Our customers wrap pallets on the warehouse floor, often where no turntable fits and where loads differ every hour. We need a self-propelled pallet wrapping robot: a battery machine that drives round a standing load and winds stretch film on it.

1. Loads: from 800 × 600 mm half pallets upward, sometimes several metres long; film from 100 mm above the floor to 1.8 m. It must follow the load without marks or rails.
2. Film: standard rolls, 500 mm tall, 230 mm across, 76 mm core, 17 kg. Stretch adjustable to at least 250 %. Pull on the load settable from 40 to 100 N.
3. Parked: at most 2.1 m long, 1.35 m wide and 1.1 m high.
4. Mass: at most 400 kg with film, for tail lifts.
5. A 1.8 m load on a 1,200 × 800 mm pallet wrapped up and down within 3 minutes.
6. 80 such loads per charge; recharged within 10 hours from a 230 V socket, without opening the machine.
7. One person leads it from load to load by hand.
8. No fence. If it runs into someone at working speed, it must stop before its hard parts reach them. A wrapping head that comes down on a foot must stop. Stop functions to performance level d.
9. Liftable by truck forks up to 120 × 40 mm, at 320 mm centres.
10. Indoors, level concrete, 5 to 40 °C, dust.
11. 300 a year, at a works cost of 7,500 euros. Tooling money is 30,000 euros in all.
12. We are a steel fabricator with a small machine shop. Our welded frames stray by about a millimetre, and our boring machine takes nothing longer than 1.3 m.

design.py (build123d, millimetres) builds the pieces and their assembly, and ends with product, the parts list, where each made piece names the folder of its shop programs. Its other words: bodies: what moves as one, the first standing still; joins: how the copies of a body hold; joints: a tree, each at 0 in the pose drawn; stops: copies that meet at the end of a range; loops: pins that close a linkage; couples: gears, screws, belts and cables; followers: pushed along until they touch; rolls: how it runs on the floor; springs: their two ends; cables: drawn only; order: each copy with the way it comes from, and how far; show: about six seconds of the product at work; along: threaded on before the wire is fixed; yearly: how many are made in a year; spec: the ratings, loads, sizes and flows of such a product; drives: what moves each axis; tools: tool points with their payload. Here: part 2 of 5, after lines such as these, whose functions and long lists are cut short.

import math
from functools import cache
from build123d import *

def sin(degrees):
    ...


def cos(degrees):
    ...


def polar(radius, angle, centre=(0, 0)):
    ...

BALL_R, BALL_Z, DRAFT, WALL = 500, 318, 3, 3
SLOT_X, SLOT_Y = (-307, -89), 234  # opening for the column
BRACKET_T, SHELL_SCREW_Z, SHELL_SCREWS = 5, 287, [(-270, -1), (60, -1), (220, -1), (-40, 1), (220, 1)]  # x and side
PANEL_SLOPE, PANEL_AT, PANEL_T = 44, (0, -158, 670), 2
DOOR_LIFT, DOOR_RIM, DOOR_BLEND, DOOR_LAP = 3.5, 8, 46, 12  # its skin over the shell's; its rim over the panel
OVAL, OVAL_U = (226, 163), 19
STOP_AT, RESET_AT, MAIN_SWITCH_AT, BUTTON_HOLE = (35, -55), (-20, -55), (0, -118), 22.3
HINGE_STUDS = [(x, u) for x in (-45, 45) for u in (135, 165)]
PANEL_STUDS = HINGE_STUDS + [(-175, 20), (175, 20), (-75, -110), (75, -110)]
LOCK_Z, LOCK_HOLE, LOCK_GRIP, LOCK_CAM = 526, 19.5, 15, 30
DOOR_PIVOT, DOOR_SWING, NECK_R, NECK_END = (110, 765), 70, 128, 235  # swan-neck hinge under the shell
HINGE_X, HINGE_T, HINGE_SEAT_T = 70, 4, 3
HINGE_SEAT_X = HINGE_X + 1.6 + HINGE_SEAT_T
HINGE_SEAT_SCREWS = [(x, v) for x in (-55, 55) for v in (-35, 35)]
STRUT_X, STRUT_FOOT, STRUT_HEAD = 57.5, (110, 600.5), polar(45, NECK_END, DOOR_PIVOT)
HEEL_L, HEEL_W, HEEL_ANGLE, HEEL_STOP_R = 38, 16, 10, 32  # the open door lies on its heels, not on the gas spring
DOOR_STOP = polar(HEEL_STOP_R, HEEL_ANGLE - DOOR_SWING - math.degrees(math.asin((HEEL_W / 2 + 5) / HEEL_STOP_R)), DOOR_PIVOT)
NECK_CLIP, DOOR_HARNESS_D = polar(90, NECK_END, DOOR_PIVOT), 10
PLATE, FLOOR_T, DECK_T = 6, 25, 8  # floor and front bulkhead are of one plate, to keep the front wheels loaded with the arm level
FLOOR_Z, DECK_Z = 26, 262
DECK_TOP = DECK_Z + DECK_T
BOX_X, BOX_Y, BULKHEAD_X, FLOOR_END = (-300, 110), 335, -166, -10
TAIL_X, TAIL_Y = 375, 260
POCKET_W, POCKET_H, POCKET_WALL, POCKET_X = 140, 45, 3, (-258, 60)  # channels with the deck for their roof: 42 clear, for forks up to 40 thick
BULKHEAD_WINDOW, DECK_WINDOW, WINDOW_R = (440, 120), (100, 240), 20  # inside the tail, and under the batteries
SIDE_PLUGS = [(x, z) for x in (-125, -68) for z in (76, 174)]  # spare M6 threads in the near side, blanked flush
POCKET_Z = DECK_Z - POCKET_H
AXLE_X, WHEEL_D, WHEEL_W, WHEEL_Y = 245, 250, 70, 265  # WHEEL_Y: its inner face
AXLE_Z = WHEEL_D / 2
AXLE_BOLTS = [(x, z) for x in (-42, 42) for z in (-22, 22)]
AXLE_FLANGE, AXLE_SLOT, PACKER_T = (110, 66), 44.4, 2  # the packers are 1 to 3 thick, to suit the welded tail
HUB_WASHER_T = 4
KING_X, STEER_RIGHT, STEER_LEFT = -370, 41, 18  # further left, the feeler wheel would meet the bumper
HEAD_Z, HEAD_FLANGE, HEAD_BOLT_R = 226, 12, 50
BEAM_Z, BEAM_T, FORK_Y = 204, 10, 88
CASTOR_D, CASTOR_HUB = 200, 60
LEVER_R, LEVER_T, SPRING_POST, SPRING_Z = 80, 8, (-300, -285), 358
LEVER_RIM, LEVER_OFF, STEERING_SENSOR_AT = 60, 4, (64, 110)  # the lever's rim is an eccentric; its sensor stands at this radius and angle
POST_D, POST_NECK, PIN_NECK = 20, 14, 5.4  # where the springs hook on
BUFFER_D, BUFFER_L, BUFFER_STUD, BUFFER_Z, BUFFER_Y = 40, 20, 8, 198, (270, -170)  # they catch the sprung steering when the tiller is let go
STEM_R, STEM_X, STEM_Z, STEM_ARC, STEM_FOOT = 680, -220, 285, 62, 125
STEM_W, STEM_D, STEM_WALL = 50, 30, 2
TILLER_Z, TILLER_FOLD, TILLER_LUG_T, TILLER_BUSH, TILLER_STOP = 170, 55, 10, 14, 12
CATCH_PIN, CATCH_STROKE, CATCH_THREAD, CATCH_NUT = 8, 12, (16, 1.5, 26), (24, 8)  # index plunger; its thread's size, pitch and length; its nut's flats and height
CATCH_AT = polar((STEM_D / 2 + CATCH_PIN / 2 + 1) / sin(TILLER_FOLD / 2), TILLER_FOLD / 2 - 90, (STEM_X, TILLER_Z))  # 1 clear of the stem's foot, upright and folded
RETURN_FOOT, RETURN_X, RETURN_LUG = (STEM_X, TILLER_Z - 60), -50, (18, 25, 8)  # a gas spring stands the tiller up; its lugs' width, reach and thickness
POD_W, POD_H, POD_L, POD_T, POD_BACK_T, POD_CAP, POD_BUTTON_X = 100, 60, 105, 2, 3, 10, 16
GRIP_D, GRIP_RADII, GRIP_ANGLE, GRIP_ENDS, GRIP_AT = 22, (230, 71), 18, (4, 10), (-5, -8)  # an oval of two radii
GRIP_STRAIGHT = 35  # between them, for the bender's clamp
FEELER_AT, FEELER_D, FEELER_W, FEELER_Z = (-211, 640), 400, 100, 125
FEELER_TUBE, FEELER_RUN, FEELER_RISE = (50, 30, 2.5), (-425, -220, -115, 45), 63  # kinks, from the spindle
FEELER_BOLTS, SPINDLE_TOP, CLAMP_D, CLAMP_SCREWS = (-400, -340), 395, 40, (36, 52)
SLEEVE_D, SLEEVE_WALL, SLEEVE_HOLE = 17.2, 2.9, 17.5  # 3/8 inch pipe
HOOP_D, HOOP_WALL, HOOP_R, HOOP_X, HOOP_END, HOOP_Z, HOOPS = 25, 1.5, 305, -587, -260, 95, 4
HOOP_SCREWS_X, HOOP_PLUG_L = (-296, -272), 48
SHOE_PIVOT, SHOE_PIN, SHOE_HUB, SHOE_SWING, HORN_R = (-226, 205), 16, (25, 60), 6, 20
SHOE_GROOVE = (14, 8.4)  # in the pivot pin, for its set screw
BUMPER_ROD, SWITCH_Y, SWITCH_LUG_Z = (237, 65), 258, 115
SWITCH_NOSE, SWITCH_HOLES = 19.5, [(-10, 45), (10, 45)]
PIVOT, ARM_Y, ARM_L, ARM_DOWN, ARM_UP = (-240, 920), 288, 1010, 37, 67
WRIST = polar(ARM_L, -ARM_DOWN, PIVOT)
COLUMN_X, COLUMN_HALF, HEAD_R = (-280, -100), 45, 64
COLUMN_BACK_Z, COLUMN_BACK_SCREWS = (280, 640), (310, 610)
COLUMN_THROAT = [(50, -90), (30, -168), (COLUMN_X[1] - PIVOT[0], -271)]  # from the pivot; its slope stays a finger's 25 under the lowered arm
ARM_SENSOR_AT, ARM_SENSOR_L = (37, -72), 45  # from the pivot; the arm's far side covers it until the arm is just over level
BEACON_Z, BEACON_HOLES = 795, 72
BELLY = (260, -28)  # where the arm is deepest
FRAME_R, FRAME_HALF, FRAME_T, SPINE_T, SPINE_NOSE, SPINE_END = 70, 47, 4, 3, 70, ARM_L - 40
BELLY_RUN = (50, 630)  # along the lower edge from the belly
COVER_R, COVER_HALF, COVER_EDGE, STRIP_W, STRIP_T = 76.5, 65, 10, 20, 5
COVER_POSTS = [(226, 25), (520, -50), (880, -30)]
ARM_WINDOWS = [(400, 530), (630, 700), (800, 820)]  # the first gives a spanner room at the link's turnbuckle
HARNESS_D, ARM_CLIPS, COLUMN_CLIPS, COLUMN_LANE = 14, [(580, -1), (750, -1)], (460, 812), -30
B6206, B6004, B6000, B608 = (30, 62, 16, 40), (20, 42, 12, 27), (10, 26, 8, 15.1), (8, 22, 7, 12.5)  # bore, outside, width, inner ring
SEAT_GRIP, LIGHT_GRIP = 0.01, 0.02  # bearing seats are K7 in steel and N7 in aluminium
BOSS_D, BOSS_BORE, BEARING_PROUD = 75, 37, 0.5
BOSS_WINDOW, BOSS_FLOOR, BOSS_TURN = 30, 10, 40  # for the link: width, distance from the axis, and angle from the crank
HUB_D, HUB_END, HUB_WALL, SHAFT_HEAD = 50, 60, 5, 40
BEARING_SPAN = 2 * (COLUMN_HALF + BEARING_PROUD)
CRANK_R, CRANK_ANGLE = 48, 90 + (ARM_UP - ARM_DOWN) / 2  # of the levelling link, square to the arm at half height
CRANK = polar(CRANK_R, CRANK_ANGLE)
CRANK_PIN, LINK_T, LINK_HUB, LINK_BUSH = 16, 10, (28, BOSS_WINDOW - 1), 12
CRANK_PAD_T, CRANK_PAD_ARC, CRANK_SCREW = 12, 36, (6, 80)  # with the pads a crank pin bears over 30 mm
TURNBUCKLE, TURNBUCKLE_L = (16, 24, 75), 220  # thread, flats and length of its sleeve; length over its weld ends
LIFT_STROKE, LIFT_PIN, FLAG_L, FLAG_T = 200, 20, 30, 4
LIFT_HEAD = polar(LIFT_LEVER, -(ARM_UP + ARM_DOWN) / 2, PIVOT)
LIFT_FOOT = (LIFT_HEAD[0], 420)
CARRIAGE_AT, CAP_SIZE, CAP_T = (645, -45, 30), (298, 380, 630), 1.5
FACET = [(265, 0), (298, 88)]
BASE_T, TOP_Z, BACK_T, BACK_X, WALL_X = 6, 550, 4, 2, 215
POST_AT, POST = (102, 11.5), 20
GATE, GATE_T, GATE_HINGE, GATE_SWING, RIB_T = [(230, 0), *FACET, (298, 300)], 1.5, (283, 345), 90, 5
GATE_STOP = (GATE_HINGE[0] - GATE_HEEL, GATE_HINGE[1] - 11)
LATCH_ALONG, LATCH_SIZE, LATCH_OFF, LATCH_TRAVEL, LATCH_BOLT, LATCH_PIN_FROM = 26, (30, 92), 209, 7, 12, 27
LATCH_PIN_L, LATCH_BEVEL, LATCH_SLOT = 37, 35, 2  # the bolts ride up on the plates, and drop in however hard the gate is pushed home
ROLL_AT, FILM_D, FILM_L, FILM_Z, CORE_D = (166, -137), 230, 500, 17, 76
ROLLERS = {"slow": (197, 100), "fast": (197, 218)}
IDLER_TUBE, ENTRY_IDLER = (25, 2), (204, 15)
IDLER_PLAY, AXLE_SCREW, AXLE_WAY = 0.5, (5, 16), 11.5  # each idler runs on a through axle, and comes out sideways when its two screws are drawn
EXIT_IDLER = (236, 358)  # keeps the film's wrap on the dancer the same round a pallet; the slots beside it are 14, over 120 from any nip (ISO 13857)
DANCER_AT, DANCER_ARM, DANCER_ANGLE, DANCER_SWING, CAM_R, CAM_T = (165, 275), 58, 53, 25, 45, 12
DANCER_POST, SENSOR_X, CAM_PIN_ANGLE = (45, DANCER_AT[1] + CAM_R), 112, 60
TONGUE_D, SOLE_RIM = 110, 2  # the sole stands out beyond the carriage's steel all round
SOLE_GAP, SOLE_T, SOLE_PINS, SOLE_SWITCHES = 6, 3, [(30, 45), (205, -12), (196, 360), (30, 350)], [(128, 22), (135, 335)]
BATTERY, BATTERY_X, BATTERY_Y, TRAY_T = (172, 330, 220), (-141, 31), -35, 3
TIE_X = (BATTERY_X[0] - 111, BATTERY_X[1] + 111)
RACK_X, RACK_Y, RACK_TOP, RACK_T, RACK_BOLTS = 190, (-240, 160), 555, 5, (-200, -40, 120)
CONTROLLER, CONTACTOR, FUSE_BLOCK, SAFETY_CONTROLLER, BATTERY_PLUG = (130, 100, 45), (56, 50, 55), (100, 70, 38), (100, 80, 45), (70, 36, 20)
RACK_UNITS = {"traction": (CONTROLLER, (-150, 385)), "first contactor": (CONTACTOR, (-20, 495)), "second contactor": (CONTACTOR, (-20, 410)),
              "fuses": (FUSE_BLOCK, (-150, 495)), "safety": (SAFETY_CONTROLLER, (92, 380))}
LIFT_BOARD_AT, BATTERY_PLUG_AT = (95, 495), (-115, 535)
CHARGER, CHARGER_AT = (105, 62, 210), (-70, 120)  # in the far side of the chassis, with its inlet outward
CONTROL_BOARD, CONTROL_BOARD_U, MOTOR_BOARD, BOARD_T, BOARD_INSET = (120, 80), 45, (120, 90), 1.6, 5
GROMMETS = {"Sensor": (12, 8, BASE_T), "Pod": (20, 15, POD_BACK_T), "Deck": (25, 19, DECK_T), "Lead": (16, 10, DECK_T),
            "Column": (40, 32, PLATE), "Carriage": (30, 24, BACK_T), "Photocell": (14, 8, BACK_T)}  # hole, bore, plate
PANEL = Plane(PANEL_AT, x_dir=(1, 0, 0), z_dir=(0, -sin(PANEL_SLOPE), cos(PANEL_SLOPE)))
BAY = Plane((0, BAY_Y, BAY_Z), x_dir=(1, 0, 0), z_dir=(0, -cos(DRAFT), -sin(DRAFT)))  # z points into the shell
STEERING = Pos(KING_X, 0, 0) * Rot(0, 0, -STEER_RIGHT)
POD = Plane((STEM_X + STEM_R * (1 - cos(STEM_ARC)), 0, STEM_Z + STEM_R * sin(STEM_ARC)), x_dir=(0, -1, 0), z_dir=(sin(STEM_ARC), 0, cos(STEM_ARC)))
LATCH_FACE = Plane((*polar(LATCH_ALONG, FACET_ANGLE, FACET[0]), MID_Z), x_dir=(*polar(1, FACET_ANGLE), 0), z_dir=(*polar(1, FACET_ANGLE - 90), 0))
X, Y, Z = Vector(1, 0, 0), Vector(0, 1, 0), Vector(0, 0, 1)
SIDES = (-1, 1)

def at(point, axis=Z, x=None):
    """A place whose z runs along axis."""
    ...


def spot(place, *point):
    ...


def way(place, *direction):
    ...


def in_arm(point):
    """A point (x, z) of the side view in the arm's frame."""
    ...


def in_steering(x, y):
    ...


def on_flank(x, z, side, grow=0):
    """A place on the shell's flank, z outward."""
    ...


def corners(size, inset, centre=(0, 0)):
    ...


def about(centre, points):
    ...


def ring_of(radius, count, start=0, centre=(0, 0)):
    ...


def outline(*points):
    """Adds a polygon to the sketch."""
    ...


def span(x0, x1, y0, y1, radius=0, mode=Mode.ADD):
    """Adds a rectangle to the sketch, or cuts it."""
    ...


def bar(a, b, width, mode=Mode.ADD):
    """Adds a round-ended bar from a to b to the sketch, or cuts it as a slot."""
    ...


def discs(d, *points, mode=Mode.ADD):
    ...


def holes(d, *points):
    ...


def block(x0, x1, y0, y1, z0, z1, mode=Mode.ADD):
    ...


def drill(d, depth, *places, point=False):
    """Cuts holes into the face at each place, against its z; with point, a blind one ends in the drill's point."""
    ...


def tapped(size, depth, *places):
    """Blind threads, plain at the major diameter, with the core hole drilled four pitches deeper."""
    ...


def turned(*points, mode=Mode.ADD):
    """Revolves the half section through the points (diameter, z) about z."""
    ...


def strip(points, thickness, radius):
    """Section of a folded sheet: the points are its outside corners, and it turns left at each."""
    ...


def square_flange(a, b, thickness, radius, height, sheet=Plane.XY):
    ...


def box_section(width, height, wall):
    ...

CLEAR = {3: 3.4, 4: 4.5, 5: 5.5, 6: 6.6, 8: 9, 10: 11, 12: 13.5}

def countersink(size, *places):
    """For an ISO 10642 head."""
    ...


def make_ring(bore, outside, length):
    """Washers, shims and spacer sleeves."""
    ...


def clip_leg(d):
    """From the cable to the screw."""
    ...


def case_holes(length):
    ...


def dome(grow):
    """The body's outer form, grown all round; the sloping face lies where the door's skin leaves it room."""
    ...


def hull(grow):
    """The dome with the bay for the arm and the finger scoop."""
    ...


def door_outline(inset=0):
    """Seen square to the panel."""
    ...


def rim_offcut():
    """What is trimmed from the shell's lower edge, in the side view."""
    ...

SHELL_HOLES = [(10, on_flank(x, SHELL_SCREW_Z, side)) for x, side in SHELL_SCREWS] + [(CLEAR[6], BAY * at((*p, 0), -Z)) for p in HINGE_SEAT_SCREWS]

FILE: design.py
def make_shell():
    with BuildPart() as shell:
        add(hull(0))
        add(hull(-WALL), mode=Mode.SUBTRACT)
        extrude(Plane.XZ * rim_offcut(), BALL_R, both=True, mode=Mode.SUBTRACT)
        extrude(PANEL.offset(-90) * door_outline(DOOR_LAP), 200, dir=PANEL.z_dir, mode=Mode.SUBTRACT)
        block(*SLOT_X, SLOT_Y, BALL_R, 0, 2 * BALL_R, Mode.SUBTRACT)
        for d, place in SHELL_HOLES:
            drill(d, 10, place * Pos(0, 0, 2))
    return shell.part


@cache
def door_form(grow):
    """The door's outer form, with the oval recess for the panel."""
    floor, rim, slope = grow - PANEL_T, DOOR_RIM + grow, math.tan(math.radians(20))
    with BuildPart() as form:
        add(dome(DOOR_LIFT + grow))
        for w in (floor, rim + 2):
            wider = (w + PANEL_T) * slope - grow / cos(20)
            with BuildSketch(PANEL.offset(w)), Locations((0, OVAL_U)):
                Ellipse(OVAL[0] + wider, OVAL[1] + wider)
        loft(mode=Mode.SUBTRACT)
        face = form.faces().filter_by(PANEL).sort_by(Axis(PANEL.origin, PANEL.z_dir))[-1]
        fillet(face.inner_wires()[0].edges(), 4.5 + grow)
    return form.part


def door_window():
    with BuildSketch() as window:
        span(-105, 105, -88, 112, 10)
        span(-30, 30, -136, -60, 10)
        fillet(window.vertices().filter_by(lambda v: abs(v.Y + 88) < 1 and abs(v.X) < 31), 8)
    return window.sketch


LOCK = on_flank(0, LOCK_Z, -1, DOOR_LIFT)


def in_panel(shape):
    return PANEL.location.inverse() * shape


def make_door():
    """In the panel's frame."""
    with BuildPart() as door:
        add(in_panel(door_form(0)))
        add(in_panel(door_form(-WALL)), mode=Mode.SUBTRACT)
        extrude(Plane.XY.offset(-90) * door_outline(), 200, dir=Z, mode=Mode.INTERSECT)
        extrude(door_window(), 20, both=True, mode=Mode.SUBTRACT)
        drill(6, 10, *[Pos(*p) for p in PANEL_STUDS])
        drill(LOCK_HOLE, 10, in_panel(LOCK) * Pos(0, 0, 2))
    return door.part


def make_lock_cam():
    """Points down, toward -y, behind the shell's rim."""
    with BuildPart() as cam:
        with BuildSketch():
            bar((0, 0), (0, -LOCK_CAM), 16)
            Rectangle(7.2, 7.2, mode=Mode.SUBTRACT)
        extrude(amount=2)
    return cam.part


CONTROL_POSTS = corners(CONTROL_BOARD, BOARD_INSET, (0, CONTROL_BOARD_U))


def make_panel():
    with BuildPart() as panel:
        with BuildSketch():
            with Locations((0, OVAL_U)):
                Ellipse(OVAL[0] - 1, OVAL[1] - 1)
            holes(BUTTON_HOLE, STOP_AT, RESET_AT, MAIN_SWITCH_AT)
            holes(5, *PANEL_STUDS)
            holes(4.2, *CONTROL_POSTS)
            bar((-92, 30), (-92, 60), 6, Mode.SUBTRACT)  # for the keypad's tail
        extrude(amount=-PANEL_T)
    return panel.part


def side_view(plane, y, z):
    """A point of the front view in a sketch on plane's y and z."""
    local = plane.to_local_coords(Vector(0, y, z))
    return local.Y, local.Z


def make_swan_neck():
    """In the panel's frame."""
    under, pivot, low, high = -PANEL_T - WALL, side_view(PANEL, *DOOR_PIVOT), 120, 180
    end = NECK_END - PANEL_SLOPE
    with BuildPart() as neck:
        section = strip([(HINGE_X, under - 160), (HINGE_X, under), (-HINGE_X, under), (-HINGE_X, under - 160)], HINGE_T, HINGE_T)
        extrude(Plane.XZ.offset(-low) * section, 180, dir=Y)
        with BuildSketch(Plane.YZ):
            span(low, high, under - 28, under)
            with Locations(pivot):
                SlotArc(Edge.make_circle(NECK_R, start_angle=138, end_angle=end), 22)
            bar(pivot, polar(NECK_R, end, pivot), 22)
            bar(pivot, polar(HEEL_L, HEEL_ANGLE - PANEL_SLOPE, pivot), HEEL_W)
            holes(8.2, pivot)
            holes(4, side_view(PANEL, *NECK_CLIP))
            holes(5.2, side_view(PANEL, *STRUT_HEAD))
        extrude(amount=HINGE_X, both=True, mode=Mode.INTERSECT)
        block(-HINGE_X, HINGE_X, high, high + 60, under - 28, under, Mode.SUBTRACT)
        drill(CLEAR[5], HINGE_T, *[Pos(*p, under) for p in HINGE_STUDS])
    return neck.part


def make_hinge_seat():
    """In the frame of the bay's wall."""
    pivot, foot, half = side_view(BAY, *DOOR_PIVOT), side_view(BAY, *STRUT_FOOT), HINGE_SEAT_X
    with BuildPart() as seat:
        section = strip([(-half, WALL + 110), (-half, WALL), (half, WALL), (half, WALL + 110)], HINGE_SEAT_T, HINGE_SEAT_T)
        extrude(Plane.XZ * section, 120, both=True)
        with BuildSketch(Plane.YZ):
            outline((-45, WALL), (45, WALL), (45, 28), (pivot[0] + 11, pivot[1] - 4), (pivot[0], pivot[1] + 11), (foot[0], foot[1] + 9), (foot[0] - 7, foot[1] - 5), (-45, 28))
            discs(26, pivot)
            discs(22, foot)
            holes(8.2, pivot)
            holes(5.2, foot)
            holes(6.2, side_view(BAY, *DOOR_STOP))
        extrude(amount=half, both=True, mode=Mode.INTERSECT)
        drill(CLEAR[6], HINGE_SEAT_T, *[Pos(*p, WALL + HINGE_SEAT_T) for p in HINGE_SEAT_SCREWS])
    return seat.part


def make_shell_bracket():
    """Its foot lies on the deck toward +y, and its face leans as the flank does."""
    screw = on_flank(0, SHELL_SCREW_Z, -1) * Pos(0, 0, -WALL)
    hole, up = screw.position, way(screw, 0, 1, 0)
    corner = hole + up * ((DECK_TOP - hole.Z) / up.Z)
    top = hole + up * 11
    with BuildPart() as bracket:
        section = strip([(top.Y, top.Z - DECK_TOP), (corner.Y, 0), (corner.Y + 35, 0)], BRACKET_T, BRACKET_T)
        extrude(Plane.YZ * section, 15, both=True)
        drill(5, BRACKET_T + 2, Pos(0, 0, -DECK_TOP) * screw * Pos(0, 0, 1))
    return bracket.part


# ======================================================================================================= chassis
INSIDE_Y, FLOOR_TOP = BOX_Y - PLATE, FLOOR_Z + FLOOR_T
HORN_Y = SHOE_PIVOT[1] - HORN_R
SHOE_PIVOTS = [(SHOE_PIVOT[0], side * SHOE_PIVOT[1]) for side in SIDES]
HORN_SCREWS = [at((x - HORN_R, y, FLOOR_T / 2), -X) for x, y in SHOE_PIVOTS]


def make_floor():
    with BuildPart() as floor:
        with BuildSketch():
            span(BULKHEAD_X + FLOOR_T, FLOOR_END, -INSIDE_Y, INSIDE_Y)
            for side in SIDES:
                span(SHOE_PIVOT[0], FLOOR_END, side * HORN_Y, side * INSIDE_Y)
            discs(2 * HORN_R, *SHOE_PIVOTS)
            holes(SHOE_PIN, *SHOE_PIVOTS)
        extrude(amount=FLOOR_T)
        drill(8, HORN_R, *HORN_SCREWS)
    return floor.part


def side_plate(feeler_side):
    with BuildPart() as side:
        with BuildSketch():
            span(*BOX_X, FLOOR_Z, POCKET_Z)
            span(POCKET_X[0] + POCKET_W / 2, POCKET_X[1] - POCKET_W / 2, POCKET_Z, DECK_Z)
            if feeler_side:
                span(BOX_X[0] - 20, BULKHEAD_X - 6, 162, POCKET_Z + 20, 0, Mode.SUBTRACT)  # the feeler arm swings through
                span(POCKET_X[0] + POCKET_W / 2, BULKHEAD_X, POCKET_Z, DECK_Z)
                with Locations(CHARGER_AT):
                    RectangleRounded(CHARGER[0] + 1, CHARGER[1] + 1, 3, mode=Mode.SUBTRACT)
                holes(5, *about(CHARGER_AT, case_holes(CHARGER[0])))
            else:
                holes(6, *SIDE_PLUGS)
        extrude(amount=PLATE)
    return side.part


def make_near_side():
    return side_plate(False)


def make_far_side():
    return side_plate(True)


def make_front_bulkhead():
    with BuildPart() as wall:
        with BuildSketch():
            span(-INSIDE_Y, INSIDE_Y, FLOOR_TOP, DECK_Z)
            span(3 - HORN_Y, HORN_Y - 3, FLOOR_Z, FLOOR_TOP)
        extrude(amount=FLOOR_T)
        tapped(BUFFER_STUD, 13, *[at((y, BUFFER_Z, 0), -Z) for y in BUFFER_Y])
        tapped(6, 13, *[at((side * BUMPER_ROD[0], BUMPER_ROD[1], 0), -Z) for side in SIDES])
    return wall.part


def make_rear_bulkhead():
    with BuildPart() as wall:
        with BuildSketch():
            span(-INSIDE_Y, INSIDE_Y, FLOOR_Z, POCKET_Z)
            with Locations((0, (FLOOR_Z + POCKET_Z) / 2)):
                RectangleRounded(*BULKHEAD_WINDOW, WINDOW_R, mode=Mode.SUBTRACT)
        extrude(amount=PLATE)
    return wall.part


def make_fork_pocket():
    half = POCKET_W / 2
    with BuildPart() as pocket:
        extrude(Plane.XZ * strip([(-half, POCKET_H), (-half, 0), (half, 0), (half, POCKET_H)], POCKET_WALL, POCKET_WALL), BOX_Y, both=True)
    return pocket.part


def make_tail():
    with BuildPart() as tail:
        section = strip([(BOX_X[1], -TAIL_Y), (TAIL_X, -TAIL_Y), (TAIL_X, TAIL_Y), (BOX_X[1], TAIL_Y)], PLATE, 8)
        extrude(Plane.XY.offset(FLOOR_Z) * section, DECK_Z - FLOOR_Z, dir=Z)
        with BuildSketch(Plane.XZ):
            span(0, POCKET_X[1] + POCKET_W / 2, POCKET_Z, DECK_Z)
            bar((AXLE_X, 0), (AXLE_X, AXLE_Z), AXLE_SLOT)  # the axle tubes bear in these slots
            discs(CLEAR[8], *[(AXLE_X + x, AXLE_Z + z) for x, z in AXLE_BOLTS])
        extrude(amount=BOX_Y, both=True, mode=Mode.SUBTRACT)
    return tail.part


def make_axle_packer():
    """Slides up between the transaxle's flange and the tail."""
    with BuildPart() as packer:
        with BuildSketch():
            RectangleRounded(*AXLE_FLANGE, 4)
            bar((0, 0), (0, AXLE_FLANGE[1]), AXLE_SLOT + 1, Mode.SUBTRACT)
            holes(CLEAR[8], *AXLE_BOLTS)
        extrude(amount=PACKER_T)
    return packer.part


HEAD_BOLTS = ring_of(HEAD_BOLT_R, 4, 45, (KING_X, 0))
RACK_FEET = [(RACK_X + 26, y) for y in RACK_BOLTS]
DECK_WAYS = [(-70, -250), (262, -160)]  # for the cables of the charger and the traction motor
LEAD_WAYS = [(BULKHEAD_X - 11, y) for y in (-250, 186, 160)]  # for those of the bumper switches and the tiller
BRACKET_FEET = [(-22, s * 13) for s in SIDES]
STEERING_BRACKET = Pos(*polar(*STEERING_SENSOR_AT, (KING_X, 0)), DECK_TOP) * Rot(0, 0, STEERING_SENSOR_AT[1] + 180)


def make_deck():
    front, half = POCKET_X[0] - (POCKET_W - POCKET_WALL) / 2, BOX_Y - 3
    edge = [(KING_X - 68, -85), (front, -290), (front, -half), (270, -half), (TAIL_X + 4, -TAIL_Y - 4)]
    with BuildPart() as deck:
        with BuildSketch():
            outline(*edge, *[(x, -y) for x, y in edge[::-1]])
            span(COLUMN_X[0] - 5, COLUMN_X[1] + 5, 0, BOX_Y + 1)
            with Locations(((BULKHEAD_X + FLOOR_T + POCKET_X[1] - POCKET_W / 2) / 2, BATTERY_Y)):
                RectangleRounded(*DECK_WINDOW, WINDOW_R, mode=Mode.SUBTRACT)
            holes(BOSS_D + 0.4, (KING_X, 0))
            holes(8, *HEAD_BOLTS, *[(x, BATTERY_Y) for x in TIE_X])
            holes(6, *RACK_FEET)
            holes(5, *[tuple(spot(STEERING_BRACKET, *p))[:2] for p in BRACKET_FEET])
            holes(GROMMETS["Deck"][0], *DECK_WAYS)
            holes(GROMMETS["Lead"][0], *LEAD_WAYS)
        extrude(amount=DECK_T)
    return deck.part


def make_battery_tray():
    x, y, bend = (BATTERY_X[1] - BATTERY_X[0] + BATTERY[0]) / 2, BATTERY[1] / 2, TRAY_T
    with BuildPart() as tray:
        with BuildSketch():
            Rectangle(2 * x, 2 * y)
            span(-x + 45, x - 45, -y + 45, y - 45, 20, Mode.SUBTRACT)
        extrude(amount=TRAY_T)
        for a, b in (((8 - x, -y), (x - 8, -y)), ((x, 8 - y), (x, y - 8)), ((x - 8, y), (8 - x, y)), ((-x, y - 8), (-x, 8 - y))):
            square_flange(a, b, TRAY_T, bend, 30)
    return tray.part


def make_battery_bar():
    with BuildPart() as channel:
        section = strip([(-20, 22), (-20, 0), (20, 0), (20, 22)], 2, 2)
        extrude(Plane.YZ.offset(TIE_X[0] - 14) * section, TIE_X[1] - TIE_X[0] + 26, dir=X)
        drill(CLEAR[8], 2, *[Pos(x, 0, 2) for x in TIE_X])
    return channel.part


RACK_CASES = [p for case, centre in RACK_UNITS.values() for p in about(centre, case_holes(case[0]))]
PLUG_SCREWS = about(BATTERY_PLUG_AT, case_holes(BATTERY_PLUG[0]))


def make_rack():
    """Carries the power electrics."""
    with BuildPart() as rack:
        section = strip([(RACK_X, RACK_TOP), (RACK_X, DECK_TOP), (RACK_X + 40, DECK_TOP)], RACK_T, RACK_T)
        extrude(Plane.XZ.offset(-RACK_Y[0]) * section, RACK_Y[1] - RACK_Y[0], dir=Y)
        drill(CLEAR[6], RACK_T, *[Pos(*p, DECK_TOP + RACK_T) for p in RACK_FEET])
        with BuildSketch(Plane.YZ.offset(RACK_X)):
            discs(5, *RACK_CASES, *PLUG_SCREWS)
            discs(3, *corners(MOTOR_BOARD, BOARD_INSET, LIFT_BOARD_AT))
        extrude(amount=RACK_T, mode=Mode.SUBTRACT)
    return rack.part


def make_board(size):
    with BuildPart() as board:
        with BuildSketch():
            RectangleRounded(*size, 2)
            holes(3.2, *corners(size, BOARD_INSET))
        extrude(amount=BOARD_T)
    return board.part


def make_control_board():
    return make_board(CONTROL_BOARD)


def make_motor_board():
    return make_board(MOTOR_BOARD)


# ================================================================================== steering, tiller and feeler
SEAT_DEPTH = B6206[2] - BEARING_PROUD


def bearing_seats(low, high, stock=0):
    """Half section of a bore with a 6206 seat at each end, from the top down; between them it centres the spacer sleeve. stock: left for boring."""
    seat, floor = B6206[1] - SEAT_GRIP, SEAT_DEPTH - stock / 2
    steps = [(seat + 1.4, 0), (seat - 2 * stock, 0.7 + stock), (seat - 2 * stock, floor), (seat - 6, floor), (seat - 6, SEAT_DEPTH + 1), (BOSS_BORE, SEAT_DEPTH + 1)]
    return [(d, high - depth) for d, depth in steps] + [(d, low + depth) for d, depth in steps[::-1]]


def make_steering_head():
    """z = 0 is the lower bearing's face."""
    a, b, foot = BEARING_PROUD, BEARING_SPAN - BEARING_PROUD, DECK_TOP - HEAD_Z
    flange_d = 2 * HEAD_BOLT_R + 22
    with BuildPart() as head:
        turned((BOSS_D - 2, a), (BOSS_D, a + 1), (BOSS_D, foot), (flange_d, foot), (flange_d, foot + HEAD_FLANGE), (BOSS_D, foot + HEAD_FLANGE),
               (BOSS_D, b - 1), (BOSS_D - 2, b), *bearing_seats(a, b))
        drill(CLEAR[8], HEAD_FLANGE, *[Pos(*p, foot + HEAD_FLANGE) for p in ring_of(HEAD_BOLT_R, 4, 45)])
    return head.part


KING_TOP, KING_FLATS = HEAD_Z + BEARING_SPAN + 2, 24


def make_kingpin():
    top, d = KING_TOP + LEVER_T - 0.5, B6206[0] - 0.01
    with BuildPart() as pin:
        turned((0, BEAM_Z + 3), (28, BEAM_Z + 3), (29.8, BEAM_Z + 4), (29.8, BEAM_Z + BEAM_T), (38, BEAM_Z + BEAM_T), (38, HEAD_Z), (d, HEAD_Z), (d, top - 1), (d - 2, top), (0, top))
        for side in SIDES:
            block(-20, 20, side * KING_FLATS / 2, side * 20, KING_TOP - 1, top, Mode.SUBTRACT)
        tapped(10, 22, Pos(0, 0, top))
    return pin.part


def make_spring_lever():
    with BuildPart() as lever:
        with BuildSketch():
            Circle(B6206[0] / 2 + 0.1)
            Rectangle(40, KING_FLATS + 0.2, mode=Mode.INTERSECT)
        bore = extrude(amount=LEVER_T, mode=Mode.PRIVATE)
        with BuildSketch():
            discs(LEVER_RIM, polar(LEVER_OFF, STEER_RIGHT))
            bar((0, 0), polar(LEVER_R, STEER_RIGHT), 32)
        extrude(amount=LEVER_T)
        add(bore, mode=Mode.SUBTRACT)
    return lever.part


def hook_post(foot):
    """Stands at this height, with a neck for the steering spring's hook."""
    neck = SPRING_Z - foot
    with BuildPart() as post:
        turned((0, 0), (POST_D - 1, 0), (POST_D, 0.5), (POST_D, neck - 3), (POST_NECK, neck - 3), (POST_NECK, neck + 3), (POST_D, neck + 3), (POST_D, neck + 8),
               (POST_D - 2, neck + 9), (0, neck + 9))
    return post.part


def make_spring_post():
    return hook_post(DECK_TOP)


def make_lever_post():
    return hook_post(KING_TOP + LEVER_T)


def make_coil(outside, wire, length):
    with BuildPart() as coil:
        turned((outside - 2 * wire, 0), (outside, 0), (outside, length), (outside - 2 * wire, length))
    return coil.part


# Springs: wire, outside, active coils, free length (inside the hooks). Each is drawn as the sleeve that it fills between its posts; a hook reaches on round its
# post's neck, so much further at the two ends together
STEERING_SPRING, BUMPER_SPRING, DANCER_SPRING = (5.5, 50, 28, 238), (1.4, 12, 24, 110), (2.8, 18, 32, 117)
STEERING_REACH, DANCER_REACH = POST_D + POST_NECK, 8 + PIN_NECK
LEVER_TIP = spot(STEERING, *polar(LEVER_R, STEER_RIGHT), SPRING_Z)
STEERING_PULL = (Vector(*SPRING_POST, SPRING_Z) - LEVER_TIP).normalized()
STEERING_HOOKS = (LEVER_TIP + STEERING_PULL * POST_D / 2, Vector(*SPRING_POST, SPRING_Z) - STEERING_PULL * POST_D / 2)


def make_steering_spring():
    """3.8 N/mm: 230 N on the stop, 430 N running straight, 500 N at full left."""
    return make_coil(STEERING_SPRING[1], STEERING_SPRING[0], (STEERING_HOOKS[1] - STEERING_HOOKS[0]).length)


FEELER_HOLES = [in_steering(FEELER_AT[0], FEELER_AT[1] + s) for s in FEELER_BOLTS]
LUG_Y = STEM_W / 2 + 2.5
STOP_PIN_AT = polar(34, TILLER_FOLD - 90, polar((STEM_D + TILLER_STOP) / 2, TILLER_FOLD, (STEM_X, TILLER_Z)))
TILLER_LANE = 12
BEAM_CLIP = (-70, TILLER_LANE + clip_leg(5))


def make_beam():
    """Carries the fork, the tiller and, on a wing that bears a man's step on the wheel, the feeler arm."""
    horn = Vector(BULKHEAD_X - BUFFER_L - 20 - KING_X, BUFFER_Y[1]).rotate(Axis.Z, -STEER_LEFT)
    with BuildPart() as beam:
        with BuildSketch():
            span(-55, 55, -FORK_Y - 8, FORK_Y + 8, 12)
            span(STEM_X - 10, 0, -LUG_Y - 18, LUG_Y + 18, 6)
            span(STEM_X - 20, STEM_X + STEM_D / 2, -LUG_Y, LUG_Y, mode=Mode.SUBTRACT)
            outline((-115, 0), (55, 0), (55, FORK_Y), polar(FEELER_TUBE[0] / 2, 20, FEELER_HOLES[0]), polar(FEELER_TUBE[0] / 2, 180, FEELER_HOLES[1]))
            bar(*FEELER_HOLES, FEELER_TUBE[0])
            bar((0, 0), (horn.X, horn.Y), 40)
            holes(30, (0, 0))
            holes(10, *FEELER_HOLES)
            holes(4, BEAM_CLIP)
        extrude(amount=BEAM_T)
    return beam.part


def make_fork_cheek():
    with BuildPart() as cheek:
        with BuildSketch() as face:
            outline((-45, BEAM_Z), (-22, CASTOR_D / 2 - 27), (22, CASTOR_D / 2 - 27), (45, BEAM_Z))
            fillet(face.vertices().group_by(Axis.Y)[0], 20)
            holes(25.2, (0, CASTOR_D / 2))
        extrude(amount=BEAM_T)
    return cheek.part


FRONT_AXLE_END = FORK_Y + 2 + CASTOR_HUB


def make_front_axle():
    end, collar = FRONT_AXLE_END - 0.5, FORK_Y - BEAM_T
    with BuildPart() as axle:
        turned((0, -end), (23, -end), (24.96, 1 - end), (24.96, -collar), (28, -collar), (28, collar), (24.96, collar), (24.96, end - 1), (23, end), (0, end))
        tapped(10, 20, *[at((0, 0, s * end), Z * s) for s in SIDES])
    return axle.part


def make_end_washer():
    """Clamps the ends of the kingpin and the front axle."""
    with BuildPart() as washer:
        with BuildSketch():
            Circle(21)
            holes(CLEAR[10], (0, 0))
        extrude(amount=4)
    return washer.part


def make_hub_washer():
    """Holds the drive wheels, the feeler wheel and the roll's cone."""
    with BuildPart() as washer:
        with BuildSketch():
            Circle(13)
            holes(CLEAR[8], (0, 0))
        extrude(amount=HUB_WASHER_T)
    return washer.part


def make_tiller_lug():
    """The left one carries the catch."""
    with BuildPart() as lug:
        with BuildSketch() as face:
            outline((STEM_X - 8, BEAM_Z), (STEM_X - 24, TILLER_Z - 22), (STEM_X + 58, TILLER_Z - 22), (STEM_X + 90, BEAM_Z))
            bar(CATCH_AT, (CATCH_AT[0], TILLER_Z), 34)
            fillet(face.vertices().filter_by(lambda v: abs(v.Y - TILLER_Z + 22) < 0.01), 10)
            holes(CATCH_THREAD[0], CATCH_AT)
            holes(10.2, (STEM_X, TILLER_Z))
            holes(TILLER_STOP + 0.2, STOP_PIN_AT)
        extrude(amount=TILLER_LUG_T)
    return lug.part


def make_tiller_stop():
    """The lowered tiller's foot lies against it."""
    with BuildPart() as pin:
        Cylinder(TILLER_STOP / 2, 2 * (LUG_Y + TILLER_LUG_T))
    return pin.part


def make_return_lug():
    """Carries an eye of the tiller's gas spring."""
    wide, reach, thick = RETURN_LUG
    with BuildPart() as lug:
        with BuildSketch():
            Circle(wide / 2)
            span(-wide / 2, wide / 2, 0, reach)
            holes(5, (0, 0))
        extrude(amount=thick)
    return lug.part


def make_tiller_bush():
    return make_ring(10.2, TILLER_BUSH, STEM_W)


GRIP = Pos(0, *GRIP_AT[:1], GRIP_AT[1]) * Rot(90, 0, 0)  # in the pod's frame; the loop lies in its x and y
GRIP_REACH = GRIP_RADII[0] * (1 - cos(GRIP_ANGLE)) + GRIP_STRAIGHT * sin(GRIP_ANGLE) + GRIP_RADII[1] * cos(GRIP_ANGLE)


def grip_point(angle, end):
    """On the loop's long arc, at the stem (end -1) or the pod (1)."""
    return Vector(GRIP_RADII[0] * sin(angle), end * (GRIP_REACH - GRIP_RADII[0] * (1 - cos(angle))))


def grip_hole(half_width, end):
    """Where the loop passes through a wall, in the pod's frame."""
    return spot(GRIP, *grip_point(math.degrees(math.asin(half_width / GRIP_RADII[0])), end))


STEM_PIVOT = at((STEM_X, STEM_W / 2, TILLER_Z), Y)
STEM_GRIP_HOLE = POD * at((STEM_W / 2 + 5, *tuple(grip_hole(STEM_W / 2 - 1, -1))[1:]), X)
POD_GRIP_HOLE = at((POD_W / 2 + 5, *tuple(grip_hole(POD_W / 2 - 3, 1))[1:]), X)

def make_stem():
    with BuildPart() as stem:
        section = Pos(STEM_X, 0, STEM_Z) * box_section(STEM_D, STEM_W, STEM_WALL)
        extrude(section, STEM_Z - STEM_FOOT, dir=-Z)
        revolve(section, Axis((STEM_X + STEM_R, 0, STEM_Z), Y), STEM_ARC)
        drill(TILLER_BUSH, STEM_W, STEM_PIVOT)
        drill(GRIP_D + 1, STEM_W + 10, STEM_GRIP_HOLE)
    return stem.part


def make_grip():
    """Half of the loop handle."""
    low, high = [grip_point(GRIP_ANGLE, end) for end in SIDES]
    bend = [polar(GRIP_STRAIGHT, -end * GRIP_ANGLE, tuple(point)) for end, point in zip(SIDES, (low, high))]
    tip = (bend[0][0] + GRIP_RADII[1] * (1 - sin(GRIP_ANGLE)), 0)
    with BuildPart() as grip:
        with BuildLine() as path:
            RadiusArc(grip_point(GRIP_ENDS[0], -1), low, -GRIP_RADII[0])
            Line(low, bend[0])
            ThreePointArc(bend[0], tip, bend[1])
            Line(bend[1], high)
            RadiusArc(high, grip_point(GRIP_ENDS[1], 1), -GRIP_RADII[0])
        with BuildSketch(Plane(grip_point(GRIP_ENDS[0], -1), z_dir=(*polar(1, GRIP_ENDS[0]), 0))):
            Circle(GRIP_D / 2)
            Circle(GRIP_D / 2 - 2, mode=Mode.SUBTRACT)
        sweep(path=path.wire())
    return grip.part


POD_SCREWS = [at((x, POD_H / 2, POD_L - 8), Y) for x in (-12, 12)]


def make_pod():
    with BuildPart() as pod:
        with BuildSketch():
            SlotOverall(POD_W, POD_H)
            SlotOverall(POD_W - 2 * POD_T, POD_H - 2 * POD_T, mode=Mode.SUBTRACT)
            span(-0.15, 0.15, 0, POD_H, mode=Mode.SUBTRACT)  # the welded seam
        extrude(amount=POD_L)
        drill(GRIP_D + 2, POD_W + 10, POD_GRIP_HOLE)
        drill(3.5, 3, *POD_SCREWS)
    return pod.part


def make_pod_back():
    with BuildPart() as back:
        with BuildSketch():
            SlotOverall(POD_W - 2 * POD_T - 0.2, POD_H - 2 * POD_T - 0.2)
            holes(GROMMETS["Pod"][0], (0, 0))
        extrude(amount=POD_BACK_T)
    return back.part


def make_pod_cap():
    """z = 0 is the pod's rim."""
    spigot = (POD_W - 2 * POD_T - 0.5, POD_H - 2 * POD_T - 0.5)
    with BuildPart() as cap:
        with BuildSketch():
            SlotOverall(POD_W, POD_H)
        extrude(amount=POD_CAP)
        fillet(cap.edges().group_by(Axis.Z)[-1], 4)
        with BuildSketch():
            SlotOverall(*spigot)
        extrude(amount=-14)
        with BuildSketch(Plane.XY.offset(POD_CAP - 3)):
            SlotOverall(spigot[0] - 8, spigot[1] - 16)
        extrude(amount=-30, mode=Mode.SUBTRACT)
        drill(BUTTON_HOLE, 4, *[Pos(s * POD_BUTTON_X, 0, POD_CAP) for s in SIDES])
        drill(2.4, 12, *[Pos(0, 0, -POD_L) * place for place in POD_SCREWS])
    return cap.part


def make_tapping_screw():  # 2.9 x 9.5
    with BuildPart() as screw:
        turned((0, 2.4), (4.4, 2.4), (5.6, 1.2), (5.6, 0), (2.9, 0), (2.9, -8), (0.8, -9.5), (0, -9.5))
    return screw.part


FEELER_LOW = BEAM_Z - FEELER_TUBE[1] / 2
FEELER_KINK = math.degrees(math.atan2(FEELER_RISE, FEELER_RUN[2] - FEELER_RUN[1]))
FEELER_SLANT = math.hypot(FEELER_RISE, FEELER_RUN[2] - FEELER_RUN[1])


def mitred_tube(length, start, end):
    """A length of the feeler's tube along x, its ends cut at these angles."""
    with BuildPart() as tube:
        extrude(Plane.YZ.offset(-20) * box_section(*FEELER_TUBE), length + 40, dir=X)
        split(bisect_by=Plane((0, 0, 0), z_dir=(cos(start), 0, -sin(start))))
        split(bisect_by=Plane((length, 0, 0), z_dir=(-cos(end), 0, sin(end))))
    return tube.part


def make_feeler_root():
    with BuildPart() as root:
        add(mitred_tube(FEELER_RUN[1] - FEELER_RUN[0], 0, -FEELER_KINK / 2))
        drill(SLEEVE_HOLE, 40, *[Pos(s - FEELER_RUN[0], 0, 20) for s in FEELER_BOLTS])
    return root.part


def make_feeler_sleeve():
    """Keeps the bolt from crushing the tube."""
    return make_ring(SLEEVE_D - 2 * SLEEVE_WALL, SLEEVE_D, FEELER_TUBE[1])


def make_feeler_crank():
    return mitred_tube(FEELER_SLANT, FEELER_KINK / 2, FEELER_KINK / 2)


def make_feeler_tip():
    with BuildPart() as tip:
        add(mitred_tube(FEELER_RUN[3] - FEELER_RUN[2], -FEELER_KINK / 2, 0))
        drill(CLAMP_D + 0.2, 40, Pos(-FEELER_RUN[2], 0, 20))
    return tip.part


def make_feeler_clamp():
    """z = 0 is the middle of the tube."""
    with BuildPart() as clamp:
        turned((26.2, -22), (CLAMP_D - 1, -22), (CLAMP_D, -21.5), (CLAMP_D, 63.5), (CLAMP_D - 1, 64), (26.2, 64), (25.2, 63.5), (25.2, -21.5))
        drill(8, 12, *[at((CLAMP_D / 2, 0, z), X) for z in CLAMP_SCREWS])
    return clamp.part


def make_feeler_spindle():
    """z = 0 is the lower face of the wheel's hub."""
    top = SPINDLE_TOP - FEELER_Z + 45
    with BuildPart() as spindle:
        turned((0, 0.5), (18.6, 0.5), (19.96, 1.2), (19.96, 90), (25, 90), (25, top - 1), (23, top), (0, top))
        tapped(8, 18, at((0, 0, 0.5), -Z))
    return spindle.part


# ======================================================================================================== bumper
HOOP_LEVELS = [HOOP_Z + (k - (HOOPS - 1) / 2) * HOOP_D for k in range(HOOPS)]
SHOE_X, SHOE_Y = SHOE_PIVOT[0] - SHOE_HUB[0] / 2, HOOP_R - HOOP_D / 2
HOOP_HOLES = [at((x - HOOP_X, s * (HOOP_R + HOOP_D / 2 + 1), 0), Y * s) for x in HOOP_SCREWS_X for s in SIDES]
PLUG_HOLES = [at((0, HOOP_D / 2, HOOP_END - x), Y) for x in HOOP_SCREWS_X]


def make_hoop():
    end = HOOP_END - HOOP_X
    with BuildPart() as hoop:
        with BuildLine() as path:
            Line((end, HOOP_R), (0, HOOP_R))
            CenterArc((0, 0), HOOP_R, 90, 180)
            Line((0, -HOOP_R), (end, -HOOP_R))
        with BuildSketch(Plane.YZ.offset(end)), Locations((HOOP_R, 0)):
            Circle(HOOP_D / 2)
            Circle(HOOP_D / 2 - HOOP_WALL, mode=Mode.SUBTRACT)
        sweep(path=path.wire())
        drill(CLEAR[5], HOOP_D + 2, *HOOP_HOLES)
    return hoop.part


def make_hoop_plug():
    """Keeps the screws from crushing the hoop."""
    d = HOOP_D - 2 * HOOP_WALL - 0.2
    with BuildPart() as plug:
        turned((0, 0), (d, 0), (d, HOOP_PLUG_L - 1), (d - 2, HOOP_PLUG_L), (0, HOOP_PLUG_L))
        drill(CLEAR[5], HOOP_D, *PLUG_HOLES)
    return plug.part


def make_shoe():
    """z = 0 is the bumper's middle."""
    half, clear = HOOPS * HOOP_D / 2, HOOP_Z - FLOOR_TOP - 2
    with BuildPart() as shoe:
        section = strip([(SHOE_X, SHOE_PIVOT[1] - 10), (SHOE_X, SHOE_Y), (HOOP_SCREWS_X[0] - 12, SHOE_Y)], PLATE, 8)
        extrude(section, half, both=True)
        with BuildSketch(Plane.YZ.offset(SHOE_X)):
            for side in SIDES:
                span(0, SHOE_PIVOT[1] + HORN_R + 5, side * clear, side * half)
                bar(*[(BUMPER_ROD[0] - y, side * (BUMPER_ROD[1] - HOOP_Z)) for y in (0, 2)], 7)
        extrude(amount=-PLATE, mode=Mode.SUBTRACT)
        drill(5, PLATE, *[at((x, SHOE_Y, z - HOOP_Z), Y) for x in HOOP_SCREWS_X for z in HOOP_LEVELS])
    return shoe.part


def make_shoe_hub(bore=SHOE_PIN):
    d, length, mouth = SHOE_HUB[0], SHOE_HUB[1] - 0.2, SHOE_PIN + 1
    lead = (mouth - bore) / 2
    with BuildPart() as hub:
        turned((mouth, 0), (d - 1, 0), (d, 0.5), (d, length - 0.5), (d - 1, length), (mouth, length), (bore, length - lead), (bore, lead))
    return hub.part


def make_shoe_pivot():
    """Goes in from below, and can be pushed out either way."""
    d, length, (neck, wide) = SHOE_PIN - 0.04, FLOOR_T + SHOE_HUB[1], SHOE_GROOVE
    low, high = (FLOOR_T - wide) / 2, (FLOOR_T + wide) / 2
    with BuildPart() as pin:
        turned((0, 0), (d - 2, 0), (d, 1), (d, low), (neck, low), (neck, high), (d, high), (d, length - 1), (d - 2, length), (5, length), (0, length - 2.5))
    return pin.part


def make_switch_lug():
    """Carries a bumper switch."""
    lever = SWITCH_Y + 8 + PLATE - SHOE_PIVOT[1]
    front = SHOE_PIVOT[0] + (lever * sin(SHOE_SWING) - SHOE_HUB[0] / 2) / cos(SHOE_SWING)
    with BuildPart() as lug:
        with BuildSketch():
            span(front, BULKHEAD_X, FLOOR_TOP, SWITCH_LUG_Z)
            holes(4, *[(SHOE_X + z, HOOP_Z + x) for x, z in SWITCH_HOLES])
        extrude(amount=PLATE)
    return lug.part


def make_bumper_spring():
    return make_coil(BUMPER_SPRING[1], BUMPER_SPRING[0], BULKHEAD_X - SHOE_X)


# ================================================================================================ column and arm
COLUMN_INSIDE, HOOD = COLUMN_HALF - PLATE, (128, 228)
COLUMN_WAY = (-235, 310)
COLUMN_LAP = COLUMN_X[1] - 14


def column_side(near):
    """Drawn about the arm's pivot."""
    front, rear, foot = COLUMN_X[0] - PIVOT[0], COLUMN_X[1] - PIVOT[0], DECK_TOP - PIVOT[1]
    with BuildPart() as side:
        with BuildSketch() as face:
            outline((front, foot), (rear, foot), *COLUMN_THROAT[::-1], (COLUMN_THROAT[0][0], 0), (front, 0))
            fillet(face.vertices().sort_by_distance((*COLUMN_THROAT[1], 0))[0], 14)
            Circle(HEAD_R)
            holes(BOSS_D + 0.2, (0, 0))
            holes(CRANK_SCREW[0] if near else CRANK_PIN, CRANK)
            holes(12.5, polar(CRANK_R, CRANK_ANGLE + ARM_DOWN + ARM_UP))  # a 12 mm bar through here locks the raised arm, to lift the shell off
            if not near:
                holes(12, ARM_SENSOR_AT)
            with Locations((-PIVOT[0], -PIVOT[1])):
                holes(LIFT_PIN, LIFT_FOOT)
                holes(5, *[(COLUMN_LAP, z) for z in COLUMN_BACK_SCREWS])
                if near:
                    holes(GROMMETS["Column"][0], COLUMN_WAY)
                else:
                    holes(4, (LIFT_FOOT[0] - FLAG_L, LIFT_FOOT[1]))
        extrude(amount=PLATE)
    return side.part


def make_column_side():
    return column_side(True)


def make_far_column_side():
    return column_side(False)


def make_crank_pad():
    """Lies inside a cheek, against the bearing boss."""
    with BuildPart() as pad:
        with BuildSketch():
            outline((0, 0), polar(2 * HEAD_R, -CRANK_PAD_ARC / 2), polar(2 * HEAD_R, CRANK_PAD_ARC / 2))
            Circle(HEAD_R - 2, mode=Mode.INTERSECT)
            holes(BOSS_D + 0.2, (0, 0))
            holes(CRANK_PIN, (CRANK_R, 0))
        extrude(amount=CRANK_PAD_T)
    return pad.part


def make_column_front():
    with BuildPart() as front:
        with BuildSketch():
            span(-COLUMN_INSIDE, COLUMN_INSIDE, DECK_TOP, PIVOT[1] - 53)
            holes(4, *[(0, BEACON_Z + s * BEACON_HOLES / 2) for s in SIDES])
            holes(14, (0, BEACON_Z))
            holes(4, *[(COLUMN_LANE + clip_leg(HARNESS_D), z) for z in COLUMN_CLIPS])
        extrude(amount=PLATE)
    return front.part


def make_column_hood():
    with BuildPart() as hood:
        with BuildSketch(Plane.XZ):
            span(HEAD_R - 2, HEAD_R, -COLUMN_INSIDE, COLUMN_INSIDE)
        revolve(axis=Axis.Z, revolution_arc=HOOD[1] - HOOD[0])
    return hood.part


def make_column_back():
    x, half = COLUMN_X[1] + 4.5, COLUMN_HALF + 2
    with BuildPart() as back:
        section = strip([(COLUMN_LAP - 10, -half), (x, -half), (x, half), (COLUMN_LAP - 10, half)], 2, 2)
        extrude(Plane.XY.offset(COLUMN_BACK_Z[0]) * section, COLUMN_BACK_Z[1] - COLUMN_BACK_Z[0], dir=Z)
        drill(CLEAR[5], 2 * half, *[at((COLUMN_LAP, half, z), Y) for z in COLUMN_BACK_SCREWS])
    return back.part


def make_bearing_boss(stock=0):
    """Both 6206 seats of a joint in one piece, with a window for the link toward +x."""
    with BuildPart() as boss:
        turned((BOSS_D - 1, -COLUMN_HALF), (BOSS_D, 0.5 - COLUMN_HALF), (BOSS_D, COLUMN_HALF - 0.5), (BOSS_D - 1, COLUMN_HALF),
               *bearing_seats(-COLUMN_HALF, COLUMN_HALF, stock))
        block(BOSS_FLOOR, BOSS_D, -BOSS_D, BOSS_D, -BOSS_WINDOW / 2, BOSS_WINDOW / 2, Mode.SUBTRACT)
    return boss.part


def make_bearing_sleeve():
    """Between the inner rings of two 6206."""
    return make_ring(B6206[0] + 1, BOSS_BORE - 2, BEARING_SPAN - 2 * B6206[2])


def make_arm_shaft():
    """The near screw draws its head against the bearings, and these against the near hub. The head floats in the far hub, so that the arm's width sets nothing;
    the far screw plugs the thread by which it is pulled out."""
    d, head, shoulder, tip = B6206[0] - 0.02, SHAFT_HEAD - 0.2, -BEARING_SPAN / 2, HUB_END - HUB_WALL - 1
    with BuildPart() as shaft:
        turned((0, -HUB_END), (head - 1, -HUB_END), (head, 0.5 - HUB_END), (head, shoulder - 1), (head - 2, shoulder), (d, shoulder), (d, tip - 1.5), (d - 3, tip), (0, tip))
        tapped(10, 24, Pos(0, 0, tip), at((0, 0, -HUB_END), -Z))
    return shaft.part


def hub_outside():
    """Half section of a hub's spigot and flange; z is measured from the arm's middle."""
    plate = FRAME_HALF + FRAME_T
    return [(HUB_D - 1, FRAME_HALF), (HUB_D, FRAME_HALF + 0.5), (HUB_D, plate), (HUB_D + 8, plate), (HUB_D + 8, HUB_END - 1), (HUB_D + 6, HUB_END)]


def make_arm_hub(stock=0):
    """The near hub: closed, with a nose for the bearing's inner ring."""
    bore, nose, floor = B6206[0] - 2 * stock, BEARING_SPAN / 2, HUB_END - HUB_WALL
    with BuildPart() as hub:
        turned((B6206[0] + 1.6, nose), (B6206[3] - 2, nose), (B6206[3], FRAME_HALF), *hub_outside(), (CLEAR[10], HUB_END), (CLEAR[10], floor), (bore, floor),
               (bore, nose + 0.8 + stock))
    return hub.part


def make_floating_hub(stock=0):
    """The far hub."""
    bore = SHAFT_HEAD - 2 * stock
    with BuildPart() as hub:
        turned((SHAFT_HEAD + 1, FRAME_HALF), *hub_outside(), (SHAFT_HEAD + 2, HUB_END), (bore, HUB_END - 1 - stock), (bore, FRAME_HALF + 0.5 + stock))
    return hub.part


def arm_outline(radius):
    with BuildSketch() as face:
        outline((0, 0), BELLY, (ARM_L, 0))
        offset(amount=radius)
    return face.sketch


ARM_CRANK = in_arm((PIVOT[0] + CRANK[0], PIVOT[1] + CRANK[1]))
ARM_LEVER = in_arm(LIFT_HEAD)


def make_arm_side():
    with BuildPart() as side:
        with BuildSketch():
            add(arm_outline(FRAME_R))
            holes(HUB_D + 0.2, (0, 0), (ARM_L, 0))
            holes(LIFT_PIN, ARM_LEVER)
            holes(CRANK_PIN + 2, ARM_CRANK, (ARM_L + ARM_CRANK[0], ARM_CRANK[1]))  # ways in for the crank pins
            holes(4, *COVER_POSTS, *ARM_CLIPS, (ARM_LEVER[0] + FLAG_L, ARM_LEVER[1]))
            for a, b in ARM_WINDOWS:
                bar((a, 12), (b, 12), 60, Mode.SUBTRACT)
        extrude(amount=FRAME_T)
    return side.part


def back_line(inner, thickness, width, end):
    """A strip along the arm's back that wraps round the pivot."""
    with BuildPart() as back:
        with BuildSketch(Plane.YZ) as section:
            span(inner, inner + thickness, -width / 2, width / 2)
        revolve(axis=Axis.Z, revolution_arc=SPINE_NOSE)
        extrude(section.sketch, end, dir=X)
    return back.part


def make_spine():
    return back_line(FRAME_R - SPINE_T, SPINE_T, 2 * FRAME_HALF, SPINE_END)


def make_arm_strip():
    return back_line(FRAME_R, STRIP_T, STRIP_W, SPINE_END)


def make_belly():
    """Closes the arm from below, along its lower edge."""
    with BuildPart() as belly:
        with BuildSketch():
            span(*BELLY_RUN, -FRAME_HALF, FRAME_HALF)
        extrude(amount=SPINE_T)
    return belly.part


def make_belly_strip():
    with BuildPart() as rubber:
        block(*BELLY_RUN, -STRIP_W / 2, STRIP_W / 2, 0, STRIP_T)
    return rubber.part


COVER_RIM, COVER_CUT = STRIP_W / 2 + 0.3, FRAME_HALF + 3
COVER_HOLES = [(19, (0, 0)), (19, (ARM_L, 0))] + [(CLEAR[5], p) for p in COVER_POSTS]


@cache
def cover_form(grow):
    low = COVER_RIM - 15
    with BuildPart() as form:
        extrude(Plane.XY.offset(low) * arm_outline(COVER_R + grow + 15 * sin(DRAFT)), COVER_HALF + grow - low, dir=Z, taper=DRAFT)
        fillet(form.edges().group_by(Axis.Z)[-1], COVER_EDGE + grow)
    return form.part


def cover_reliefs():
    """Where the cover's wall is cut back for the column and for the carriage."""
    with BuildSketch() as reliefs:
        outline((-110, 30), (-110, -130), (290, -130), (290, -40), (0, 30))
        outline((ARM_L - 120, -130), (ARM_L + 110, -130), (ARM_L + 110, 110), (SPINE_END, 110), (SPINE_END, 0), (ARM_L - 120, 0))
    return reliefs.sketch


@cache
def make_near_cover():
    with BuildPart() as cover:
        add(cover_form(0))
        add(cover_form(-WALL), mode=Mode.SUBTRACT)
        split(bisect_by=Plane.XY.offset(COVER_RIM))
        extrude(cover_reliefs(), COVER_CUT, dir=Z, mode=Mode.SUBTRACT)
        for d, point in COVER_HOLES:
            drill(d, WALL, Pos(*point, COVER_HALF))
    return cover.part


def make_far_cover():
    with BuildPart() as cover:
        add(make_near_cover().mirror(Plane.XY))
    return cover.part


def make_link():
    """Half of the link that keeps the carriage upright."""
    with BuildPart() as link:
        with BuildSketch():
            span(0, (ARM_L - TURNBUCKLE_L) / 2, -10, 10)
            holes(LINK_HUB[0], (0, 0))
        extrude(amount=LINK_T / 2, both=True)
    return link.part


def make_link_hub(seat=CRANK_PIN + 2):
    """Runs in the bearing boss's window."""
    (d, length), mouth = LINK_HUB, CRANK_PIN + 3
    lead = (mouth - seat) / 2
    with BuildPart() as hub:
        turned((mouth, 0), (d - 1, 0), (d, 0.5), (d, length - 0.5), (d - 1, length), (mouth, length), (seat, length - lead), (seat, lead))
    return hub.part


CRANK_SEAT = CRANK_SCREW[1] + 0.5 - PLATE


def make_crank_pin():
    """Slides through the far cheek, the pads and the bushes."""
    d, length, bore = CRANK_PIN - 0.02, COLUMN_INSIDE + COLUMN_HALF, CLEAR[CRANK_SCREW[0]]
    with BuildPart() as pin:
        turned((bore, 0), (d - 2, 0), (d, 1), (d, length - 0.5), (d - 1, length), (11, length), (11, CRANK_SEAT), (bore, CRANK_SEAT))
    return pin.part


def clevis_pin(half):
    """Its flag is welded on at +z; the other end keeps its centre hole."""
    d, end = LIFT_PIN - 0.05, half + FLAG_T
    with BuildPart() as pin:
        turned((0, 0.5 - half), (5, -half - 2), (d - 3, -half - 2), (d, -half - 0.5), (d, end - 1), (d - 2, end), (0, end))
    return pin.part


def make_pin_flag():
    with BuildPart() as flag:
        with BuildSketch():
            Circle(17)
            bar((0, 0), (FLAG_L, 0), 20)
            holes(LIFT_PIN + 0.1, (0, 0))
            holes(CLEAR[4], (FLAG_L, 0))
        extrude(amount=FLAG_T)
    return flag.part


def make_foot_pin():
    return clevis_pin(COLUMN_HALF)


def make_lever_pin():
    return clevis_pin(FRAME_HALF + FRAME_T)


# ====================================================================================================== carriage
CAP_X, CAP_Y, CAP_Z = CAP_SIZE
WRIST_AT = Vector(WRIST[0], ARM_Y, WRIST[1]) - Vector(CARRIAGE_AT)
BACK_IN, WALL_Y = BACK_X + BACK_T, CAP_Y - 2
LATCH_PIN = tuple(spot(LATCH_FACE.location, 0, 0, -LATCH_BOLT))[:2]
DANCER_TIP = polar(DANCER_ARM, DANCER_ANGLE, DANCER_AT)
CARRIAGE_WAY = (WRIST_AT.Y, WRIST_AT.Z - 75)


def deck_outline(inset):
    """The carriage's plan, this far inside the cap."""
    with BuildSketch() as face:
        outline((0, 0), *FACET, (CAP_X, CAP_Y), (0, CAP_Y))
        offset(amount=-inset, kind=Kind.INTERSECTION)
    return face.sketch


def frame_holes():
    """The holes that the base and the top plate share."""
    holes(8, GATE_HINGE, GATE_STOP)
    holes(CLEAR[AXLE_SCREW[0]], ENTRY_IDLER, EXIT_IDLER)
    holes(AXLE_WAY, DANCER_TIP)
    holes(14, DANCER_AT)
    bar(LATCH_PIN, (LATCH_PIN[0] - LATCH_SLOT, LATCH_PIN[1]), 9, Mode.SUBTRACT)


def tongue(grow):
    """Adds the seat of the roll to the sketch."""
    x, y = ROLL_AT
    outline((40 - 2 * grow, 5), (x - 48 - 2 * grow, y), (x + 48 + 2 * grow, y), (226 + 2 * grow, 5))
    discs(TONGUE_D + 2 * grow, ROLL_AT)


def make_base():
    with BuildPart() as base:
        with BuildSketch():
            add(deck_outline(3))
            span(BACK_X - 2, WALL_X + 5, 3, CAP_Y)
            tongue(0)
            frame_holes()
            holes(12, *ROLLERS.values())
            holes(CLEAR[8], ROLL_AT)
            holes(CLEAR[6], POST_AT)
            holes(11.5, *SOLE_PINS)
            holes(13, *SOLE_SWITCHES)
            span(25, 85, 90, 300, 15, Mode.SUBTRACT)  # air for the motors
        extrude(amount=BASE_T)
        countersink(8, Pos(*ROLL_AT) * Rot(180, 0, 0))
    return base.part


TOP_WAYS = [(45, 262), (110, 40)]  # for the cables of the dancer's sensor and the gate switch
SENSOR_FEET = about((SENSOR_X, DANCER_AT[1]), BRACKET_FEET)
